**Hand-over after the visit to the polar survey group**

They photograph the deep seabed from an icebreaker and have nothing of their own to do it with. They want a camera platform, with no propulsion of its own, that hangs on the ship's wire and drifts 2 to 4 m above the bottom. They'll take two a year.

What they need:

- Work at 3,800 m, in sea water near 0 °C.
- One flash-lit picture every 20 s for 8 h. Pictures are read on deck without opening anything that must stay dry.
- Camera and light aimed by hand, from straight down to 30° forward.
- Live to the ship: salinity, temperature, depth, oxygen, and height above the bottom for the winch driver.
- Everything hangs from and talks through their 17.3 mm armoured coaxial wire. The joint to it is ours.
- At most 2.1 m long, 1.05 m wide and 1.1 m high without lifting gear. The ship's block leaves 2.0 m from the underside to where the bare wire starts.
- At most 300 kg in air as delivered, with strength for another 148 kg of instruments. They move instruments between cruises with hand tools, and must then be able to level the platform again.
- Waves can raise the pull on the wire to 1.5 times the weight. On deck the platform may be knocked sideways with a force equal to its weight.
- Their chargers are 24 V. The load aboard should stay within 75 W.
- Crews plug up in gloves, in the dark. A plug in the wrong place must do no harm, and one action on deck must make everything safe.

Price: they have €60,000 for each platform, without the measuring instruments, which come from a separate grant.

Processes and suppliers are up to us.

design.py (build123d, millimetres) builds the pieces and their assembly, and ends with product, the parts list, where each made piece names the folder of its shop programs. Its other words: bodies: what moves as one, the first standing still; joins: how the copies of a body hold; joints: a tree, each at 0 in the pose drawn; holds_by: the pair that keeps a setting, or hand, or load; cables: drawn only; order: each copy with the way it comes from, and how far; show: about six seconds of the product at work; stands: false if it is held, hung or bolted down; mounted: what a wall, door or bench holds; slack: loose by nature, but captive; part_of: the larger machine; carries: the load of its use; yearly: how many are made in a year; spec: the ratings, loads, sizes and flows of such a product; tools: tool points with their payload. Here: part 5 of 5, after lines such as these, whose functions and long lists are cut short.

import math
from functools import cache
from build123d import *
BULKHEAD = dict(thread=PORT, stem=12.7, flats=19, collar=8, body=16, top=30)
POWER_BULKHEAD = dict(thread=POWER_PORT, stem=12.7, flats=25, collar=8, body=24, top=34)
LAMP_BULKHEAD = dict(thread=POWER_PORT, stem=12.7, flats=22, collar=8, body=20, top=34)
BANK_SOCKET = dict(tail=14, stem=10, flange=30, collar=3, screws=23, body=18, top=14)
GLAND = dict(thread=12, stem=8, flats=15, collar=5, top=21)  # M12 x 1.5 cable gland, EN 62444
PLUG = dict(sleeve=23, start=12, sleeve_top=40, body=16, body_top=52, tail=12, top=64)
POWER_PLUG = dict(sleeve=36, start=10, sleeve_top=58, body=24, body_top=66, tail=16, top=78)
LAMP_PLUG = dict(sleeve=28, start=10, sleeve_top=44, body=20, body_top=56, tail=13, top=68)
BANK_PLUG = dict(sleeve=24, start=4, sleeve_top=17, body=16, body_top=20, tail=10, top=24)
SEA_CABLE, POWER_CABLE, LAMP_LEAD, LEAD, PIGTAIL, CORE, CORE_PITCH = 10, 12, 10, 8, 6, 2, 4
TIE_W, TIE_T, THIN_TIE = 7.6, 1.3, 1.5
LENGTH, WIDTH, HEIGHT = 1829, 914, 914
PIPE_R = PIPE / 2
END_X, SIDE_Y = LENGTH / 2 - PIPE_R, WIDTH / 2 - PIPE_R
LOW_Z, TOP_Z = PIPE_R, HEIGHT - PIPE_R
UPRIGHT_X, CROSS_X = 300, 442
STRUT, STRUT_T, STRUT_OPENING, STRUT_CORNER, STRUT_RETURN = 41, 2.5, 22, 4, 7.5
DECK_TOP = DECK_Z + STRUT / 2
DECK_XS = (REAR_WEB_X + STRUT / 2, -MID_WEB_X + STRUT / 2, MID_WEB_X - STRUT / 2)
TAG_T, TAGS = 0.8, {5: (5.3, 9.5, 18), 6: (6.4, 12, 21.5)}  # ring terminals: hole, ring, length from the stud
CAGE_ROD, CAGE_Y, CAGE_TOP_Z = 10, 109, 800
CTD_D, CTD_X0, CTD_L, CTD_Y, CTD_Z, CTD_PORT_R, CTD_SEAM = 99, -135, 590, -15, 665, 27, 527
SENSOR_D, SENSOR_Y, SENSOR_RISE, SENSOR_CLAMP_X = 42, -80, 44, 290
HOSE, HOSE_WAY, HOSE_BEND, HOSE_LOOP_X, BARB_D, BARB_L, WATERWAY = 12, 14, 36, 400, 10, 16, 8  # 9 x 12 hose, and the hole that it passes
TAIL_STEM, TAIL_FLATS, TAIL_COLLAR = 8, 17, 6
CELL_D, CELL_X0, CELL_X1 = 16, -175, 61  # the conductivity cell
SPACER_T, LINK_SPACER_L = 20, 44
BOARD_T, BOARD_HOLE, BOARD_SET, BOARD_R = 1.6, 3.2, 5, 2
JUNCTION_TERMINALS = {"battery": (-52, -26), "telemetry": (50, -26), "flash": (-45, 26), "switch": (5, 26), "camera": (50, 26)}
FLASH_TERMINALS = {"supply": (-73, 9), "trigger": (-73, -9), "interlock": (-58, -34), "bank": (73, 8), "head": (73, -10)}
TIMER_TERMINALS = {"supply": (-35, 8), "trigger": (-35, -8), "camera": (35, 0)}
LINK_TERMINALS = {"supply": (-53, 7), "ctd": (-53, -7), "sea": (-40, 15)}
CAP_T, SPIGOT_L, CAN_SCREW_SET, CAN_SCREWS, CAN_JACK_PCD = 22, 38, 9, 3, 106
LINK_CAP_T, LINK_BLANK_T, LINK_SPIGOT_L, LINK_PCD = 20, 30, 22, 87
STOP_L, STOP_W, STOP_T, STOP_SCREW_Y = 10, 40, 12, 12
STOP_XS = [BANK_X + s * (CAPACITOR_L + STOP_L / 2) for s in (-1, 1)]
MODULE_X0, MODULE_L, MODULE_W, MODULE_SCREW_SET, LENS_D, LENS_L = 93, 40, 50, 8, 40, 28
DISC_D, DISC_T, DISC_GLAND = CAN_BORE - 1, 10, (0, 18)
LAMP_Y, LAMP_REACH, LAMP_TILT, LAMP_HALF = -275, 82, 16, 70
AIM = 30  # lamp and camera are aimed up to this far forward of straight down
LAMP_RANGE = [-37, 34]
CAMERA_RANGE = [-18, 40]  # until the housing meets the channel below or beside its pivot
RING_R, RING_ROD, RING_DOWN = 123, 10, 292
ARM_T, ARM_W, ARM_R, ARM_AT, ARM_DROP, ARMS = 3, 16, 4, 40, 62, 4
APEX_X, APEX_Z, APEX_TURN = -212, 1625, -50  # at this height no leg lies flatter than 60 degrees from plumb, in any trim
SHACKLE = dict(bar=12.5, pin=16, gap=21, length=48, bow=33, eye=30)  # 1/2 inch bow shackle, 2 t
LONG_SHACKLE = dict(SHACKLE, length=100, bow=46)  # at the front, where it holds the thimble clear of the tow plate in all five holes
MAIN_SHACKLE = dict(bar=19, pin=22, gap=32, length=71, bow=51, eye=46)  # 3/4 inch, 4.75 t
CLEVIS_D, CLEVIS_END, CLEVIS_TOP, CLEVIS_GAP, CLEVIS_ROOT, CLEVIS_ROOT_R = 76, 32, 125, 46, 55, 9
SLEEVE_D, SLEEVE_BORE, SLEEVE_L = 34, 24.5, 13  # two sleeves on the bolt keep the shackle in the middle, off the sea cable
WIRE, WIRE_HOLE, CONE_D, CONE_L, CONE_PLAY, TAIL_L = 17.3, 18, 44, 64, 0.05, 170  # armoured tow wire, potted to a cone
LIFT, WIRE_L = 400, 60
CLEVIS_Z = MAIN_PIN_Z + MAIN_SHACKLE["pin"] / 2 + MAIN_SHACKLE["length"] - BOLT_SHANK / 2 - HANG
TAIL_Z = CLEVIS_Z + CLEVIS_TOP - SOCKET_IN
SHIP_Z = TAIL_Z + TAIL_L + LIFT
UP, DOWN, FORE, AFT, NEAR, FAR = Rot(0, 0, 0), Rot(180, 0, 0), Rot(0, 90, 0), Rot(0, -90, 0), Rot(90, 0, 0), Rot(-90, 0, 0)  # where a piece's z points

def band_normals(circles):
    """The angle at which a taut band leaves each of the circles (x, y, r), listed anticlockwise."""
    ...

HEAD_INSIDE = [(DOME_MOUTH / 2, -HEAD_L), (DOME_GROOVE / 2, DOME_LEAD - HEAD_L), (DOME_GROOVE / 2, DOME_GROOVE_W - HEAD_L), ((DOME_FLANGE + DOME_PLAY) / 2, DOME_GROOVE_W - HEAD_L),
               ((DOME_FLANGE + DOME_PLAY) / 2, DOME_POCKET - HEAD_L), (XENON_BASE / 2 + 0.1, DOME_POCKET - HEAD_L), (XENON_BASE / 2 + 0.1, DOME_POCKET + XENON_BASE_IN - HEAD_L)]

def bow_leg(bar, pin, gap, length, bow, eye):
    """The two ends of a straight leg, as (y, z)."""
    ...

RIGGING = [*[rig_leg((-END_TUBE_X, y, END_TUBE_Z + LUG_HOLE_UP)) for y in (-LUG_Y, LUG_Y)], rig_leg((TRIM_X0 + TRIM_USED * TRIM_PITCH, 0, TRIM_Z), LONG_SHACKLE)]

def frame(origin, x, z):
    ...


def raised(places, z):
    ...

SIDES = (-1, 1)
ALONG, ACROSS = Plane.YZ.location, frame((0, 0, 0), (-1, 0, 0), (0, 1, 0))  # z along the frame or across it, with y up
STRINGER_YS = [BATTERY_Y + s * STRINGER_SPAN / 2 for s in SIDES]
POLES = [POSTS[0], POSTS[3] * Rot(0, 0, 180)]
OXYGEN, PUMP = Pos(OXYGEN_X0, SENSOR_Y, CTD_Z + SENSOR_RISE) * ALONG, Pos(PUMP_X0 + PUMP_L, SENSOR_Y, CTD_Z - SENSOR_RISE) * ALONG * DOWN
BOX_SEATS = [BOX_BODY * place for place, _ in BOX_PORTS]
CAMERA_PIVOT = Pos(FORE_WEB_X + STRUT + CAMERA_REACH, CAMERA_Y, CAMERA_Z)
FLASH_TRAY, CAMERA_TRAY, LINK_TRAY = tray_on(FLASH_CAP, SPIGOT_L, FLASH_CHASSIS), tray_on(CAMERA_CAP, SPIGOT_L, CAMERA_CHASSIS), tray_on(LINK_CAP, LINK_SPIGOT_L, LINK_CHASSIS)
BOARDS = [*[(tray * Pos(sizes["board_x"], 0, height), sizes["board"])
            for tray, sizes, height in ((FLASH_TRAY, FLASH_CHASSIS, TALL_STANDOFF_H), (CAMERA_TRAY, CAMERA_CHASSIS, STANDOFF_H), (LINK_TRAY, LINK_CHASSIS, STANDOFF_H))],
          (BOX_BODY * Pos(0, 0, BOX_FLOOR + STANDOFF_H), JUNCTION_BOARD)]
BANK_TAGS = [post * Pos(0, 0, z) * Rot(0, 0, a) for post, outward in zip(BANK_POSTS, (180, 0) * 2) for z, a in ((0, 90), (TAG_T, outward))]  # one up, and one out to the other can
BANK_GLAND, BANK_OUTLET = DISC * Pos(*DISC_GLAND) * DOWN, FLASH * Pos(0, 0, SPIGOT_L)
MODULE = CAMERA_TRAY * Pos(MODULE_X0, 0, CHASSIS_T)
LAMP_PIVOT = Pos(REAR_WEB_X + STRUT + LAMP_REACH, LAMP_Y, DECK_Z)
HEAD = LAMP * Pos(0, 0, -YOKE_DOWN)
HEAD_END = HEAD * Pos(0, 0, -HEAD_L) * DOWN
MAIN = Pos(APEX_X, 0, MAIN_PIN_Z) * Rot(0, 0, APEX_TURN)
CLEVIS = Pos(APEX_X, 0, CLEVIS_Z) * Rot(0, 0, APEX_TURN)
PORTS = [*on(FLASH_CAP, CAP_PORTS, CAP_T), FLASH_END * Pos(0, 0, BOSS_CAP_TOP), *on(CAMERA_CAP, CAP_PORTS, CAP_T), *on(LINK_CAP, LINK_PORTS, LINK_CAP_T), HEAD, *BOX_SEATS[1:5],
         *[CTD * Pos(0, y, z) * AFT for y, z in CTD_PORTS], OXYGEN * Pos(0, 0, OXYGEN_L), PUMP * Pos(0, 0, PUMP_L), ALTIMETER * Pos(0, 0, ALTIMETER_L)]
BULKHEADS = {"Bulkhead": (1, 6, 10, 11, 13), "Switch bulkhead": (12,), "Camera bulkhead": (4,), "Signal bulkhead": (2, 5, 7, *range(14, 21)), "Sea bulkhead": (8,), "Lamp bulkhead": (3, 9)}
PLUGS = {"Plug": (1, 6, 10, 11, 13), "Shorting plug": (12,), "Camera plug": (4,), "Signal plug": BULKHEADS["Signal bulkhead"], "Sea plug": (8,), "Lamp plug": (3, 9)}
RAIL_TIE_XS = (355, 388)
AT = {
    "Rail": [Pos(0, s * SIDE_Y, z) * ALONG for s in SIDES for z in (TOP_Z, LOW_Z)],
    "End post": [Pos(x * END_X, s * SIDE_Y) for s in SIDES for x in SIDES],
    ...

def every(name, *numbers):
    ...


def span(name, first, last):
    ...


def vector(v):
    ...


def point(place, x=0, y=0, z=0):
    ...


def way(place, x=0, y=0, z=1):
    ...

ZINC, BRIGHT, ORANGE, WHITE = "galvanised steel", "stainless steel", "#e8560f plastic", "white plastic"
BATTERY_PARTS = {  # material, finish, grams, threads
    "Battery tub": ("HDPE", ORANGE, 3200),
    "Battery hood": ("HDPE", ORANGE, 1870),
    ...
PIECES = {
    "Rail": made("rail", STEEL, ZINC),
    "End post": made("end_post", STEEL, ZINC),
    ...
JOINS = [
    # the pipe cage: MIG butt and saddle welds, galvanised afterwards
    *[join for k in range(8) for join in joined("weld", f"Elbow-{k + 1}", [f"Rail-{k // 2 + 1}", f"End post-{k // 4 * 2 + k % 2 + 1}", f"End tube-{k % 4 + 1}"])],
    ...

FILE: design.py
def put(copies, come=None, travel=60):
    return [{"put": copies, **({"from": vector(come), "travel": travel} if come else {})}]


def fit(name, travel, *numbers, sense=1):
    """Copies that come in along their own z, those of one direction in one step."""
    steps = {}
    for k in numbers or range(1, len(AT[name]) + 1):
        steps.setdefault(tuple(way(AT[name][k - 1], z=sense)), []).append(f"{name}-{k}")
    return [step for come, copies in steps.items() for step in put(copies, come, travel)]


def wind(copies, how="wound"):
    return [{"put": copies, "in_place": how}]


def steer(copies, *moves):
    """Copies that come in by several straight moves, listed from their place outward."""
    return [{"put": copies, "path": [vector(move) for move in moves]}]


def unit(name, steps, come=None, travel=60, moves=()):
    return [{"group": name, "steps": steps}, *(steer([f"@{name}"], *moves) if moves else put([f"@{name}"], come, travel))]


def run(first, last):
    return range(first, last + 1)


def chassis_steps(name, tray, number, board, standoffs):
    """A tray gets its standoffs, is screwed to its cap, and takes its board."""
    return [*unit(f"{name} tray", put([f"{name} chassis-1"]) + put(standoffs, way(tray, z=-1), 30), way(tray, 1, 0, 0)),
            *fit("Chassis screw", 14, 2 * number - 1, 2 * number), *fit(board, 40), *fit("Board screw", 20, *run(4 * number - 3, 4 * number))]


def seal_steps(name, travel, *numbers):
    """Each groove takes its back-up ring, then its O-ring, both from the dry end."""
    return [step for k in numbers for ring in ("back-up ring", "O-ring") for step in fit(f"{name} {ring}", travel, k, sense=-1)]


def at_ports(kinds, *ports):
    return [f"{name}-{numbers.index(port) + 1}" for port in ports for name, numbers in kinds.items() if port in numbers]


def fit_bulkheads(*ports):
    return [step for port in ports for step in put(at_ports(BULKHEADS, port), way(PORTS[port - 1]), 20)]


X, Y, Z = Vector(1, 0, 0), Vector(0, 1, 0), Vector(0, 0, 1)


def side_steps(side):
    """One side of the cage is welded up flat on the table."""
    pair = 2 * side + 1, 2 * side + 2
    return [*put([f"Rail-{pair[1]}"]), *put(every("Upright", *pair), Z), *put([f"Rail-{pair[0]}"], Z), *put(every("Elbow", 4 * side + 1, 4 * side + 3), -X),
            *put(every("Elbow", 4 * side + 2, 4 * side + 4), X), *put(every("End post", *pair), Y, 80)]


PIPE_CAGE = [*side_steps(0), *put(every("Cross tube") + every("End tube"), Y), *put(["Tow plate-1", "Lug-1"], Y, 800), *put(["Lug-2"], Y, 120), *unit("far side", side_steps(1), Y)]
DECK = [
    *put(every("Cross channel"), -Y, 950),
    *put(every("Channel block", 5, 9), -Y, 400), *put(every("Channel block", 1, 3, 7), -Y, 330), *put(every("Channel block", 6, 10), Y, 400), *put(every("Channel block", 2, 4, 8), Y, 180),
    *fit("Pipe washer", 20), *fit("Large pipe washer", 20),
    *put(every("Web washer")[::2], -Y), *put(every("Web washer")[1::2], Y), *fit("Pipe bolt", 150), *fit("Pipe nut", 50),
    *put(every("Long channel"), X, 1850), *put(every("Long U-bolt"), -Z, 120), *fit("U-bolt plate", 30), *fit("U-bolt washer", 30, *run(1, 12)), *fit("U-bolt nut", 30, *run(1, 12)),
    *put(every("Kerb channel"), Z), *put(every("Bearer channel"), -Z), *fit("Channel plate", 20, *run(1, 12)), *fit("Bearer washer", 20), *fit("Bearer bolt", 160), *fit("Bearer nut", 30),
    *put(["Battery tray-1"], Z, 120), *fit("Lock washer", 20, *run(1, 4)), *fit("Tray bolt", 65),
    *put(every("Battery chock"), Z), *fit("Chock washer", 20), *fit("Chock screw", 45),
]


def hold_down_steps(k):
    """Two rods go in beside the seated battery, and a channel with its pads comes down on them."""
    rods = [step for rod, out in ((k, -X), (k + 2, X))
            for step in unit(f"hold-down rod {rod}", put([f"Hold-down rod-{rod}"]) + fit("Rod nut", 30, rod, sense=-1), moves=(12 * Z, 8 * out, 400 * Z))]
    pads = put([f"Hold-down pad-{2 * k - 1}"], -X, 110) + put([f"Hold-down pad-{2 * k}"], X, 110)
    return rods + unit(f"hold-down {k}", put([f"Hold-down channel-{k}"]) + pads, Z, 100)


ALTIMETER_STEPS = [
    *fit("Channel plate", 20, *run(19, 22)), *steer(["Altimeter cradle-1"], -30 * X, -20 * Y, 450 * Z), *fit("Cradle washer", 20), *fit("Cradle bolt", 120), *fit("Cradle nut", 30),
    *unit("altimeter", put(["Altimeter-1"]) + wind(["Altimeter liner-1"]) + fit_bulkheads(20), moves=(-40 * X, 560 * Z)),
    *steer(["Altimeter jaw-1"], -40 * X, 450 * Z), *fit("Jaw screw", 70),
]
TELEMETRY_STEPS = [
    *put(["Telemetry cap-1"]), *fit_bulkheads(6, 7, 8), *fit("Relief valve", 20, 3), *seal_steps("Telemetry", 30, 1, 2),
    *chassis_steps("Telemetry", LINK_TRAY, 3, "Telemetry board", span("Standoff", 5, 8)), *put(["Telemetry tube-1"], -X, 220), *fit("Telemetry screw", 40),
    *unit("telemetry blank", put(["Telemetry blank-1"]) + seal_steps("Telemetry", 30, 3, 4) + fit("Anode", 20, 3) + fit("Anode screw", 30, 3), -X),
    *fit("Blank screw", 50), *wind(every("Clamp tape")),
]
ROD_CAGE = [
    *put(every("Cage rail", 1, 2)), *put(every("Cage tie", 1, 2) + every("Cage bed"), Z), *put(every("Cage foot"), -Z), *put(every("Cage post"), Z), *put(every("Cage rail", 3, 4), Z),
    *put(every("Cage tie", 3, 4) + every("Cage flat"), Z), *put(every("Cage nose"), X), *put(["Cage eye-1"], X),
    *put(["Saddle-1"], -X, 120), *put(["Saddle-2"], X, 100), *fit("Saddle screw", 30),
    *unit("CTD", put(["CTD-1"]) + fit_bulkheads(17, 14, 15, 16), -X, 800), *wind(every("Saddle clamp"), "threaded"),
    *put(["Sensor spacer-1"], -Y, 100),
    *unit("oxygen sensor", put(["Oxygen sensor-1"]) + fit_bulkheads(18), moves=(-135 * X, 150 * Z)),
    # The plenum is held with its keel down, and the sensor, not yet clamped, is turned into it
    *unit("plenum", put(["Plenum-1"]) + fit("Riser plug", 15) + fit("Flush screw", 15) + fit("Hose tail", 15), moves=(-18 * X, -120 * Y)),
    *unit("pump", put(["Pump-1"]) + fit_bulkheads(19), moves=(-140 * X, -100 * Y)), *wind(["Sensor clamp-1"]),
    *steer(every("Telemetry spacer"), 12 * Y + 16 * Z, 160 * Z), *unit("telemetry", TELEMETRY_STEPS, moves=(-40 * X, 3 * Y + 4 * Z, 130 * Z)), *wind(every("Telemetry clamp")),
    *put(["Cell guard-1"], -X, 400), *fit("Bar anode", 30), *fit("Guard screw", 30),
]
BOX_STEPS = [
    *put(["Box body-1"]), *fit("Power bulkhead", 20), *fit_bulkheads(*run(10, 13)), *fit("Box standoff", 60), *fit("Junction board", 60), *fit("Board screw", 60, *run(13, 16)),
    *fit("Membrane", 50), *fit("Membrane frame", 50), *fit("Membrane screw", 30), *fit("Fill seal", 10), *fit("Fill screw", 25),
]


def cap_steps(cap, *rings):
    return put([cap]) + seal_steps("Cap", 45, *rings)


def capacitor_steps(k):
    """A can gets its terminals on the bench, where a key reaches their screws."""
    tags, posts = run(4 * k - 3, 4 * k), run(2 * k - 1, 2 * k)
    return unit(f"capacitor {k}", put([f"Capacitor-{k}"]) + fit("Bank terminal", 20, *tags[::2]) + fit("Bank terminal", 20, *tags[1::2]) + fit("Bank washer", 20, *posts) + fit("Bank screw", 20, *posts), Z, 80)


FLASH_STEPS = [
    *cap_steps("Port cap-1", 1, 2), *fit_bulkheads(1, 2), *fit("Relief valve", 20, 1), *fit("Anode", 20, 1), *fit("Anode screw", 30, 1), *chassis_steps("Flash", FLASH_TRAY, 1, "Flash board", every("Tall standoff")),
    *unit("chassis disc", put(["Chassis disc-1"]) + fit("Pigtail gland", 20), -Y), *fit("Chassis screw", 20, 7, 8), *fit("Capacitor stop", 40), *fit("Stop screw", 20),
    *capacitor_steps(1), *capacitor_steps(2), *wind(every("Capacitor tie"), "tied"), *put(["Flash tube-1"], -Y, 620),
    # The bank's pigtail hangs out of the tube's mouth, and its plug is locked onto the outlet cap in the open; the slack coils up as the cap goes home
    *unit("flash outlet cap", cap_steps("Boss cap-1", 3, 4) + fit_bulkheads(3) + fit("Bank socket", 30) + fit("Socket screw", 20) + fit("Bank plug", 20), -Y, 100),
    *fit("Cap screw", 30, *run(1, 6)), *wind(every("Clamp liner", 1, 2)),
]
CAMERA_STEPS = [
    *cap_steps("Port cap-2", 5, 6), *fit_bulkheads(4, 5), *fit("Relief valve", 20, 2), *fit("Anode", 20, 2), *fit("Anode screw", 30, 2), *chassis_steps("Camera", CAMERA_TRAY, 2, "Timer board", span("Standoff", 1, 4)),
    *fit("Camera module", 60), *fit("Module screw", 20), *fit("Lens disc", 40), *fit("Lens disc screw", 30), *put(["Camera tube-1"], -Z, 230),
    *unit("window port", cap_steps("Window port-1", 7, 8) + unit("window", put(["Window-1"]) + seal_steps("Cap", 45, 9), -Z) + fit("Window retainer", 20) + fit("Retainer screw", 30), -Z),
    *fit("Cap screw", 30, *run(7, 12)), *wind(["Clamp liner-3"]),
    *unit("far trunnion", put(["Clamp half-5"]) + fit("Clamp boss", 20, 3), Y, 80), *unit("near trunnion", put(["Clamp half-6"]) + fit("Clamp boss", 20, 4), -Y, 80),
    *fit("Ear bolt", 40, 5, 6), *fit("Ear nut", 30, 5, 6),
]
LAMP_DOWN = way(HEAD_END)
LAMP_STEPS = [
    *put(["Yoke-1"]), *put(every("Guard arm"), LAMP_DOWN), *put(["Guard ring-1"], LAMP_DOWN),
    *unit("lamp head", put(["Head body-1"]) + fit_bulkheads(9) + fit("Xenon tube", 40) + fit("Dome seat", 70) + fit("Dome", 80) + fit("Dome back-up ring", 80) + fit("Dome O-ring", 80) + fit("Bezel", 80)
          + fit("Reflector", 80) + fit("Bezel screw", 120), LAMP_DOWN, 300),
    *fit("Head screw", 90),
]
ORDER = [
    *PIPE_CAGE, *DECK,
    *put([copy for name in BATTERY_PARTS for copy in every(name)], Z, 420), *hold_down_steps(1), *hold_down_steps(2), *fit("Hold-down washer", 40), *fit("Hold-down nut", 40), *ALTIMETER_STEPS,
    *unit("rod cage", ROD_CAGE, X, 1250), *put(every("Short U-bolt"), -Z, 80),
    *[step for name, lift in (("U-bolt washer", 45), ("U-bolt nut", 42)) for first, aside, out in ((13, 23, -70), (15, 23, 70), (17, -23, -70), (19, -23, 70))
      for step in steer(span(name, first, first + 1), lift * Z, aside * X, out * Y, 400 * Z)],
    *unit("box base", put(["Box base-1"]) + fit("Dowel", 20), Z, 130), *fit("Base screw", 40),
    *steer(every("Base nut", 1, 3), -25 * Z, -120 * Y, 250 * Z), *steer(every("Base nut", 2, 4), -25 * Z, 120 * Y, 250 * Z),
    *unit("junction box", BOX_STEPS, Z, 130), *put(["Box tape-1"], Z, 90), *fit("Box lid", 50), *fit("Lid bolt", 100),
    *unit("near hanger", put(["Clamp half-1"]) + fit("Clamp boss", 20, 1), -Z), *unit("far hanger", put(["Clamp half-3"]) + fit("Clamp boss", 20, 2), -Z),
    *fit("Channel plate", 20, 13, 14), *fit("Lock washer", 20, 5, 6), *fit("Hanger bolt", 70), *unit("flash housing", FLASH_STEPS, moves=(-100 * Z, -12 * Y, -440 * Z)), *put(every("Clamp half", 2, 4), -Z, 90),
    *fit("Ear bolt", 500, *run(1, 4)), *steer(span("Ear nut", 1, 4), 16 * Z, -40 * Y, -520 * Z),
    *put(every("Lamp bracket") + every("Camera bracket"), X), *fit("Channel plate", 15, *run(15, 18)), *fit("Bracket washer", 15), *fit("Bracket bolt", 80), *fit("Bracket nut", 30),
    *unit("lamp", LAMP_STEPS, moves=(-90 * Z, 60 * Y, -480 * Z)), *put(every("Friction washer", 1, 2), Z), *fit("Pivot washer", 15, *run(1, 4)), *fit("Lamp bolt", 40), *fit("Lamp nut", 20),
    *unit("camera", CAMERA_STEPS, moves=(140 * X, -440 * Z)), *put(every("Friction washer", 3, 4), Z), *fit("Pivot washer", 15, 5, 6), *fit("Camera bolt", 30),
    *fit("Shackle bow", 60), *fit("Front shackle bow", 80), *fit("Shackle pin", 55), *wind(["Master ring-1", "Near leg-1", "Far leg-1", "Front leg-1"], "threaded"),
    *fit("Main shackle bow", 80), *fit("Main shackle pin", 90),
    *unit("termination", put(["Wire socket-1"]) + put(["Wire end-1"], -Z, 180) + put(["Jam nut-1"], -Z) + put(["Clevis-1"], -Z) + fit("Lock screw", 25), Z, 100),
    *put(every("Clevis sleeve"), way(CLEVIS, 0, 1, 0)), *fit("Clevis bolt", 110), *fit("Clevis nut", 40), *fit("Split pin", 45),
    *put(["Ship's wire-1"], Z), *[step for name in PLUGS if name != "Shorting plug" for step in fit(name, 26)], *fit("Power plug", 30), *wind(every("Rail tie"), "tied"), *fit("Shorting plug", 22),
]

BODIES = {
    "ship": ["Ship's wire-1"],
    "wire end": ["Wire end-1"],
    "termination": ["Wire socket-1", "Jam nut-1", "Clevis-1", "Clevis bolt-1", "Clevis nut-1", "Split pin-1", *every("Clevis sleeve"), *every("Lock screw")],
    "shackle": ["Main shackle bow-1", "Main shackle pin-1"],
    "lamp": [*[copy for name in ("Yoke", "Guard arm", "Guard ring", "Head body", "Head screw", "Xenon tube", "Dome seat", "Dome O-ring", "Dome back-up ring", "Dome", "Bezel", "Reflector", "Bezel screw") for copy in every(name)],
             *at_ports(BULKHEADS, 9), *at_ports(PLUGS, 9)],
    "camera": [*[copy for name in ("Camera tube", "Window port", "Window", "Window retainer", "Retainer screw", "Camera chassis", "Timer board", "Camera module", "Module screw", "Lens disc", "Lens disc screw", "Camera bolt") for copy in every(name)],
               "Port cap-2", "Anode-2", "Anode screw-2", "Relief valve-2", "Clamp liner-3", *span("Cap O-ring", 5, 9), *span("Cap back-up ring", 5, 9), *span("Cap screw", 7, 12), *at_ports(BULKHEADS, 4, 5), *at_ports(PLUGS, 4, 5), *span("Chassis screw", 3, 4),
               *span("Standoff", 1, 4), *span("Board screw", 5, 8), *span("Clamp half", 5, 6), *span("Clamp boss", 3, 4), *span("Ear bolt", 5, 6), *span("Ear nut", 5, 6), *span("Pivot washer", 5, 6)],
}
BODIES["platform"] = [copy for name in AT for copy in every(name) if not any(copy in body for body in BODIES.values())]


CORE_COLOURS = ("red plastic", "black rubber", "white plastic", "green plastic")


def cable(d, stops, finish="black rubber", body="platform"):
    """stops: (body, point, direction), or a bare point on the given body, which the cable passes in a smooth curve."""
    spots = [Vector(stop[1] if isinstance(stop[0], str) else stop) for stop in stops]
    through = []
    for k, stop in enumerate(stops):
        if isinstance(stop[0], str):
            through.append([stop[0], vector(stop[1]), vector(Vector(stop[2]).normalized())])
        else:
            through.append([body, vector(stop), vector(((spots[k] - spots[k - 1]).normalized() + (spots[k + 1] - spots[k]).normalized()).normalized())])
    return {"d": d, "finish": finish, "through": through}


def leaves(place, z, body="platform"):
    return body, point(place, z=z), way(place, z=math.copysign(1, z))


def enters(place, z, body="platform"):
    return body, point(place, z=z), way(place, z=-math.copysign(1, z))


def plugs_in(place, sizes=PLUG, mate=BULKHEAD, body="platform"):
    """Through the plug's moulding to the connector's pins."""
    return enters(place, sizes["top"], body), enters(place, mate["top"], body)


def plugs_out(place, sizes=PLUG, mate=BULKHEAD, body="platform"):
    return leaves(place, mate["top"], body), leaves(place, sizes["top"], body)


def shifted(stops, by):
    return [(body, Vector(spot) + by, heading) for body, spot, heading in stops]


def pair(stops, across, colours=CORE_COLOURS[:2]):
    """Two cores side by side."""
    return [cable(CORE, shifted(stops, Vector(across) * s * CORE_PITCH / 2), finish) for s, finish in zip(SIDES, colours)]


def four(stops, across):
    """Four cores side by side."""
    return [cable(CORE, shifted(stops, Vector(across) * (k - 1.5) * CORE), finish) for k, finish in enumerate(CORE_COLOURS)]


def inside(place, spot, heading, body="platform"):
    return body, point(place, *spot), way(place, *heading)


def seizing(place, radius, finish="black plastic", body="platform"):
    """One turn of a thin tie round that place's z axis."""
    turn = [inside(place * Rot(0, 0, a), (radius + THIN_TIE / 2, 0, 0), (0, 1, 0), body) for a in range(0, 361, 90)]
    return cable(THIN_TIE, turn, finish)


def lashing(place, circles):
    """A thin tie round the circles in that place's XY."""
    normals, stops = band_normals(circles), []
    for k, (x, y, r) in enumerate(circles):
        turn = (normals[k] - normals[k - 1]) % math.tau
        for a in (normals[k - 1] + turn * f for f in ((0, 0.5, 1) if turn > 2 else (0, 1))):
            reach = r + THIN_TIE / 2 + 0.4
            stops.append(("platform", point(place, x + reach * math.cos(a), y + reach * math.sin(a)), way(place, -math.sin(a), math.cos(a), 0)))
    return cable(THIN_TIE, stops + stops[:1], "black plastic")

def mousing(place, sizes, tail, body="platform"):
    """A tie through a shackle pin's lug and round the bow's leg keeps the pin from unscrewing."""
    pin, (foot, touch), s = sizes["pin"], bow_leg(**sizes), math.copysign(1, Vector(way(place, 1, 0, 0)).dot(Vector(tail)))
    lug, z, b = -(sizes["gap"] / 2 + sizes["bar"] + 1 + 0.7 * pin), sizes["eye"] / 2 + 3, sizes["bar"] / 2 + THIN_TIE
    leg = -(foot.X + (touch.X - foot.X) * (z - foot.Y) / (touch.Y - foot.Y))
    path = [((0, leg - b - THIN_TIE, z), (0, -0.7, -1)), ((0, lug, 0), (0, 0, -1)), ((0.42 * pin, lug, -0.44 * pin), (1, 0, 0)), ((0.84 * pin, lug, 0), (0, 0, 1)),
            ((b, leg, z), (-0.1, 1, 0.1)), ((0, leg + b, z), (-1, 0, 0)), ((-b, leg, z), (0, -1, 0)), ((0, leg - b, z), (1, 0, 0))]
    stops = [(body, point(place, s * x, y, z), way(place, s * u, v, w)) for (x, y, z), (u, v, w) in path]
    return cable(THIN_TIE, [*stops, (body, Vector(stops[-1][1]) + Vector(tail), Vector(tail) + Z * 20)], "black plastic")


def terminal(board, spot, come, body="platform"):
    return body, point(BOARDS[board][0], *spot, BOARD_T + CORE), way(BOARDS[board][0], *come)


def leaving(stop):
    return stop[0], stop[1], [-c for c in stop[2]]


def through_cap(port, length, body="platform"):
    """From a bulkhead's stem to the inner face of its cap."""
    return leaves(PORTS[port - 1], STEM, body), leaves(PORTS[port - 1], -length - 2, body)


def crimp(tag, size, sense=1):
    """Out of a ring terminal's barrel, or into it."""
    return inside(tag, (TAGS[size][2], 0, 2), (sense, 0, 0))


def past_bank(side):
    """Along the capacitors, below the links between them, to the pigtail in the disc."""
    return [*[inside(FLASH_TRAY, (x, side * 36, 23), (1, 0, 0)) for x in (STOP_XS[0], STOP_XS[1] - STOP_L / 2)],
            inside(FLASH_TRAY, (STOP_XS[1] + 12, side * 20, 30), (0.2, -side, 0.6)), inside(BANK_GLAND, (side * CORE, CORE / 2, -DISC_T - CORE), (0, 0, 1))]


STEM = -BULKHEAD["stem"]
RAIL_LAY = TOP_Z + PIPE_R + SEA_CABLE / 2 + 0.5
SEA_LAY, CAMERA_LAY, TRIGGER_LAY = (-122, 811), (122, 792), (STRINGER_YS[1] + (STRUT + LEAD) / 2 + 1, DECK_TOP + STRUT / 2)  # y and z of the leads that are tied along rods and channel
STRUT_CORNERS = [[(y + i * (STRUT / 2 - STRUT_CORNER), TRIGGER_LAY[1] + j * (STRUT / 2 - STRUT_CORNER), STRUT_CORNER) for i, j in ((1, 1), (-1, 1), (-1, -1), (1, -1))] for y in STRINGER_YS]
HOSE_TAILS = [Pos(CELL_X1, SENSOR_Y, CTD_Z) * FORE, *raised(AT["Hose tail"], TAIL_COLLAR), PUMP * DOWN]
HOSE_LOOP = Pos(HOSE_LOOP_X, SENSOR_Y, CTD_Z - SENSOR_RISE / 2)
OUTLET = AT["Battery outlet"][0]
COIL = [(20 + 58 * math.cos(math.radians(a)), -124 - (180 - a) / 36, 655 + 58 * math.sin(math.radians(a))) for a in range(180, -301, -60)]
PIGTAIL_LOOP = [((-8, 2, 42), (-0.7, 0.1, 0.7)), ((-18, -28, 61), (0.4, -0.9, -0.2)), ((8, -38, 47), (0.7, 0.4, -0.6)), ((29, -14, 25), (0.1, 1, -0.2)),
                ((17, 11, 25), (-0.9, 0.5, 0.2))]  # 200 long, so that the plug reaches 115 out of the tube

# Supply: 24 V 42 Ah from the battery with its own 23 A fuse, through the 10 A main fuse and the shorting plug on the junction board; pulling that plug cuts every outlet.
#   The fuses are ATO blades in holders, and are pulled from above with the oil left in the box.
#   flash housing, 24 V 2.1 A, 5 A fuse, behind a soft start that fills the flash board's 1,410 uF with 1.2 A in 30 ms.
#     The flash board charges the bank to 325 V (600 J) in under 20 s, and fires the lamp's trigger coil when the lead from the camera says so.
#     The bank is isolated from the 24 V and the sea cable. The six cores of the lamp lead carry the pulse, the trigger and an interlock loop that is closed in the lamp.
#     Pulling the shorting plug or either lamp plug stops the charger and dumps the bank, to under 50 V in 10 s; a lamp on the board glows while there is charge.
#   camera housing, 24 V 0.3 A, 1 A fuse: the timer board gives the camera module 12 V and its shutter pulse, and takes its sync pulse.
#     Four more pins of the supply connector are the module's USB: on deck, a lead on that connector reads the pictures and sets the camera with the housing shut.
#   telemetry housing, 24 V 0.5 A, 1 A fuse: the telemetry board gives the CTD 12 V and puts its data on the sea cable.
#     The CTD feeds the pump, and feeds and reads the oxygen sensor and the altimeter, by whose height the winch driver flies the platform.
# There is no motor on board: winch, brake and stop button belong to the ship.
CABLES = [
    cable(WIRE, [("ship", (APEX_X, 0, SHIP_Z), -Z), ("wire end", (APEX_X, 0, TAIL_Z + TAIL_L), -Z)], "steel"),
    cable(SEA_CABLE, [("termination", point(CLEVIS, -6, -4, TAIL_Z - CLEVIS_Z - 1), way(CLEVIS, -0.15, -0.1, -1)), ("termination", point(CLEVIS, (SLEEVE_L - CLEVIS_GAP) / 2, -27, 18), way(CLEVIS, 0, -0.6, -1)),
                      (-320, 8, 1581), (-325, 30, 1430), (-300, 160, 1250), (-300, 300, 1090), (-120, 410, 965), ("platform", (150, SIDE_Y, RAIL_LAY), X), ("platform", (RAIL_TIE_XS[0], SIDE_Y, RAIL_LAY), X),
                      ("platform", (560, SIDE_Y, RAIL_LAY), X), (740, 330, 925), (725, 150, 830), (680, 0, 792), (590, -100, 803), ("platform", (470, *SEA_LAY), -X),
                      ("platform", (40, *SEA_LAY), -X), (-55, -70, 826), (-25, 40, 830), (200, 90, 824), (340, 122, 826), (420, 88, 800), *plugs_in(PORTS[7])]),
    cable(POWER_CABLE, [("platform", point(OUTLET, 0, 55, 9), Y), (-678, 150, 782), (-716, 108, 784), (-692, 40, 790), (-650, 15, 815), (-628, 25, 870), (-575, 15, 912), (-522, -55, 918), (-556, -140, 908),
                        (-560, -200, 885), (-515, -262, 895), (-442, -290, 922), (-365, -250, 885), *plugs_in(BOX_SEATS[0], POWER_PLUG, POWER_BULKHEAD)]),
    cable(LEAD, [*plugs_out(PORTS[9]), (-185, -165, 800), (-170, -160, 680), (-110, -135, 605), *COIL[1:], (112, -150, 655), (300, -130, 670), (420, -122, 700), (455, -50, 748), (400, 22, 754), *plugs_in(PORTS[5])]),
    cable(LEAD, [*plugs_out(PORTS[10]), (-300, 215, 850), (-335, 300, 770), (-385, 385, 620), (-375, 452, 530), *plugs_in(PORTS[0])]),
    cable(LEAD, [*plugs_out(PORTS[12]), (-140, 195, 825), (-20, 145, 795), *[("platform", (x, *CAMERA_LAY), X) for x in (100, 300)], (410, 130, 650), (435, 115, 535), (444, 30, 492), *plugs_in(PORTS[3], body="camera")]),
    cable(LEAD, [*plugs_out(PORTS[4], body="camera"), (505, 35, 485), (450, 200, 478), (400, 335, 515), *[("platform", (x, *TRIGGER_LAY), -X) for x in (290, -215)],
                 (-290, 352, 540), (-308, 372, 470), (-340, 386, 415), (-410, 410, 408), (-415, 460, 440), *plugs_in(PORTS[1])]),
    cable(LAMP_LEAD, [*plugs_out(PORTS[2], LAMP_PLUG, LAMP_BULKHEAD), (-398, -444, 432), (-480, -434, 405), (-580, -412, 455), (-705, -375, 572), (-835, -295, 570), (-842, -225, 610), (-778, -232, 620),
                      *plugs_in(PORTS[8], LAMP_PLUG, LAMP_BULKHEAD, "lamp")]),
    cable(LEAD, [*plugs_out(PORTS[13]), (-248, 28, 695), (-200, 72, 690), (0, 80, 675), (330, 80, 680), (405, 75, 712), *plugs_in(PORTS[6])]),
    cable(LEAD, [*plugs_out(PORTS[14]), (-248, -62, 620), (-200, -82, 582), (100, -84, 578), (410, -88, 582), (490, -72, 645), *plugs_in(PORTS[17])]),
    cable(LEAD, [*plugs_out(PORTS[15]), (-236, 0, 618), (-205, -45, 598), (-140, -76, 612), *plugs_in(PORTS[18])]),
    cable(LEAD, [*plugs_out(PORTS[16]), (-250, 25, 660), (-205, 72, 655), (-60, 88, 650), (60, 140, 680), (145, 200, 715), *plugs_in(PORTS[19])]),
    # mousings and lashings
    mousing(MAIN, MAIN_SHACKLE, (138, -45, 12), "shackle"), *[mousing(shackle, sizes, tail) for (shackle, *_), sizes, tail in zip(RIGGING, (SHACKLE, SHACKLE, LONG_SHACKLE), ((-60, -10, 25), (90, -10, -15), (-90, -10, 5)))],
    *[lashing(Pos(x, 0) * ALONG, [(-CAGE_Y, CAGE_TOP_Z, CAGE_ROD / 2), (*SEA_LAY, SEA_CABLE / 2)]) for x in (120, 400)],
    *[lashing(Pos(x, 0) * ALONG, [(CAGE_Y, CAGE_TOP_Z, CAGE_ROD / 2), (*CAMERA_LAY, LEAD / 2)]) for x in (120, 255)],
    *[lashing(Pos(x, 0) * ALONG, [*STRUT_CORNERS[1], (*TRIGGER_LAY, LEAD / 2)]) for x in (-170, 170)], lashing(Pos(20, 0) * ALONG, STRUT_CORNERS[0]),
    lashing(frame((-CROSS_X, -290, TOP_Z), (1, 1, 0), (1, -1, 0)), [(-14, 0, PIPE_R), (14, 0, PIPE_R), (0, 38, 9)]),
    *[seizing(AT["Guard ring"][0] * Rot(0, 0, 50 + 360 * k / ARMS) * Pos(RING_R, 0) * NEAR, RING_ROD / 2, BRIGHT, "lamp") for k in range(ARMS)],
    # hoses, tied onto their tails: the pump draws sea water through the conductivity cell and then the plenum
    cable(HOSE, [leaves(HOSE_TAILS[0], BARB_L), enters(HOSE_TAILS[1], BARB_L)], "clear"),
    cable(HOSE, [leaves(HOSE_TAILS[2], BARB_L), ("platform", (SENSOR_CLAMP_X + 2 * SPACER_T, SENSOR_Y, CTD_Z), X),
                 *[inside(HOSE_LOOP * Rot(0, a, 0), (0, 0, HOSE_BEND), (1, 0, 0)) for a in (0, 90, 180)], enters(HOSE_TAILS[3], BARB_L)], "clear"),
    *[cable(HOSE, [leaves(tail, 0.1), leaves(tail, BARB_L)], "clear") for tail in HOSE_TAILS],
    *[seizing(tail * Pos(0, 0, BARB_L / 4), HOSE / 2) for tail in HOSE_TAILS],
    # inside the battery: the two poles
    *[cable(4, [crimp(tag, 6), ("platform", point(OUTLET, -3, y, -14), (1, 0, 0.4))], finish) for tag, y, finish in zip(POLES, (-3, 3), CORE_COLOURS)],
    # inside the junction box
    *[core for seat, name in zip(BOX_SEATS, ("battery", "telemetry", "flash", "switch", "camera"))
      for core in pair([leaves(seat, STEM), terminal(3, JUNCTION_TERMINALS[name], (0, -math.copysign(1, JUNCTION_TERMINALS[name][1]), 0))], X)],
    # inside the telemetry housing: supply, sea cable, and the CTD's supply and data
    *[core for cores, port, name in ((pair, 6, "supply"), (four, 7, "ctd"), (pair, 8, "sea"))
      for core in cores([*through_cap(port, LINK_CAP_T + LINK_SPIGOT_L), terminal(2, LINK_TERMINALS[name], (1, 0, 0))], way(LINK_TRAY, 0, 1, 0))],
    # inside the camera housing: supply, trigger, the module's supply with shutter and sync, and its USB
    *[core for port, name in ((4, "supply"), (5, "trigger"))
      for core in pair([*through_cap(port, CAP_T + SPIGOT_L, "camera"), terminal(1, TIMER_TERMINALS[name], (0, 0, -1), "camera")], way(CAMERA_TRAY, 0, 1, 0))],
    *four([leaving(terminal(1, TIMER_TERMINALS["camera"], (0, 0, -1), "camera")), inside(MODULE, (0, 0, MODULE_W / 2), (1, 0, 0), "camera")], way(CAMERA_TRAY, 0, 1, 0)),
    *four([*shifted(through_cap(4, CAP_T + SPIGOT_L, "camera"), Vector(way(CAMERA_TRAY)) * CORE), inside(MODULE, (0, 12, 40), (1, 0, 0), "camera")], way(CAMERA_TRAY, 0, 1, 0)),
    # inside the flash housing: supply and trigger; the bank from board to can to can to pigtail; trigger coil and interlock; the pigtail with its service loop; the outlet's six cores to the socket
    *[core for port, name in ((1, "supply"), (2, "trigger"))
      for core in pair([*through_cap(port, CAP_T + SPIGOT_L), terminal(0, FLASH_TERMINALS[name], (1, 0, 0))], way(FLASH_TRAY, 0, 1, 0))],
    *[core for near, far, s, finish in ((0, 6, 1, CORE_COLOURS[0]), (2, 4, -1, CORE_COLOURS[1])) for core in (
        cable(CORE, [leaving(terminal(0, (FLASH_TERMINALS["bank"][0], FLASH_TERMINALS["bank"][1] + s * CORE_PITCH), (0, 0, -1))), inside(BANK_TAGS[near], (TAGS[5][2] + 9, 0, 11), (0, 0, -1)), crimp(BANK_TAGS[near], 5, -1)], finish),
        cable(CORE, [crimp(BANK_TAGS[near + 1], 5), *[inside(BANK_TAGS[tag + 1], (TAGS[5][2] + 6, 0, -4), (0, 0, up)) for tag, up in ((near, -1), (far, 1))], crimp(BANK_TAGS[far + 1], 5, -1)], finish),
        cable(CORE, [crimp(BANK_TAGS[far], 5), inside(BANK_TAGS[far], (TAGS[5][2] + 6, s * 3, 10), (-0.4, s * 0.8, 1)),
                     inside(BANK_GLAND, (-s * CORE / 2, -CORE, -DISC_T - CORE), (0, 0, 1))], finish))],
    *pair([leaving(terminal(0, FLASH_TERMINALS["head"], (-1, 0, -1))), *past_bank(-1)], X, CORE_COLOURS[2:]),
    *pair([leaving(terminal(0, FLASH_TERMINALS["interlock"], (0, 0, -1))), inside(BOARDS[0][0], (-30, 0, 28), (1, 0.3, 0)), inside(BOARDS[0][0], (70, 28, 18), (1, 0.2, -0.3)), *past_bank(1)], X, CORE_COLOURS[2:]),
    cable(PIGTAIL, [*plugs_out(BANK_OUTLET, BANK_PLUG, BANK_SOCKET), *[inside(BANK_OUTLET, *stop) for stop in PIGTAIL_LOOP], enters(BANK_GLAND, GLAND["top"]), leaves(BANK_GLAND, -DISC_T - CORE)], "grey plastic"),
    cable(PIGTAIL, [leaves(PORTS[2], STEM), enters(BANK_OUTLET, -BANK_SOCKET["stem"])], "grey plastic"),
    # inside the lamp: pulse and trigger go to the tube's base, and a link closes the interlock
    *four([inside(HEAD, (0, -CORE, STEM), (0, 0, -1), "lamp"), inside(HEAD, (0, -CORE, HEAD_INSIDE[-1][1]), (0, 0, -1), "lamp")], way(HEAD, 1, 0, 0)),
    cable(CORE / 2, [inside(HEAD, spot, heading, "lamp") for spot, heading in (((-3, CORE, STEM), (0, 0, -1)), ((0, CORE, STEM - 3), (1, 0, 0)), ((3, CORE, STEM), (0, 0, 1)))], CORE_COLOURS[2]),
]

product = {
    "name": "Deep-sea camera platform",
    "yearly": 2,
    "pieces": PIECES,
    "bodies": BODIES,
    "joins": JOINS,
    "joints": [
        {"name": "winch", "type": "cord", "on": "ship", "moves": "wire end", "at": [APEX_X, 0, SHIP_Z], "range": [-LIFT + 20, 3_800_000], "holds_by": "load"},
        {"name": "yaw", "type": "hinge", "on": "wire end", "moves": "termination", "at": [APEX_X, 0, TAIL_Z + CONE_L / 2], "axis": [0, 0, 1]},
        {"name": "shackle swing", "type": "hinge", "on": "termination", "moves": "shackle", "at": point(CLEVIS), "axis": way(CLEVIS, 1, 0, 0), "slack": True},
        {"name": "ring swing", "type": "hinge", "on": "shackle", "moves": "platform", "at": point(MAIN), "axis": way(MAIN, 0, 1, 0), "slack": True},
        {"name": "lamp tilt", "type": "hinge", "on": "platform", "moves": "lamp", "at": point(LAMP_PIVOT), "axis": [0, -1, 0], "range": LAMP_RANGE, "holds_by": ["Friction washer-1", "Yoke-1"]},
        {"name": "camera tilt", "type": "hinge", "on": "platform", "moves": "camera", "at": point(CAMERA_PIVOT), "axis": [0, -1, 0], "range": CAMERA_RANGE, "holds_by": ["Friction washer-3", "Clamp boss-4"]},
    ],
    "cables": CABLES,
    "order": ORDER,
    "show": [
        {"move": {"winch": -350}, "seconds": 1.2},
        {"move": {"yaw": 40, "shackle swing": 4, "ring swing": -3, "lamp tilt": AIM - LAMP_TILT, "camera tilt": AIM}, "seconds": 1.4},
        {"move": {"yaw": -20, "shackle swing": -3, "ring swing": 3, "winch": -200, "lamp tilt": -LAMP_TILT, "camera tilt": 0}, "seconds": 1.6},
        {"light": True, "seconds": 0.6},
        {"move": {"yaw": 0, "shackle swing": 0, "ring swing": 0, "winch": 0, "lamp tilt": 0}, "seconds": 1.4},
    ],
    "tools": [{"on": "Cross channel-2", "at": [DECK_XS[1], 0, DECK_TOP], "payload_kg": 148}],  # further instruments, up to 408 kg in all
    "carries": [{"on": span("Cross channel", 1, 3), "newtons": 1450}],
    "stands": False,
    "mounted": ["Ship's wire-1"],
    "part_of": "ship's winch and tow wire",
    "spec": {"size": [LENGTH, WIDTH, None], "grams": 260_000, "volts": 24, "watts": 75, "ip": 68,
             "flows": [{"of": "sea water", "bar": 0.2, "in": point(HOSE_TAILS[1], z=BARB_L - 3), "out": point(HOSE_TAILS[2], z=BARB_L - 3), "bore": WATERWAY}],
             "loads": [{"in": tube, "bar": 380} for tube in ("Flash tube-1", "Camera tube-1", "Telemetry tube-1")]},
}
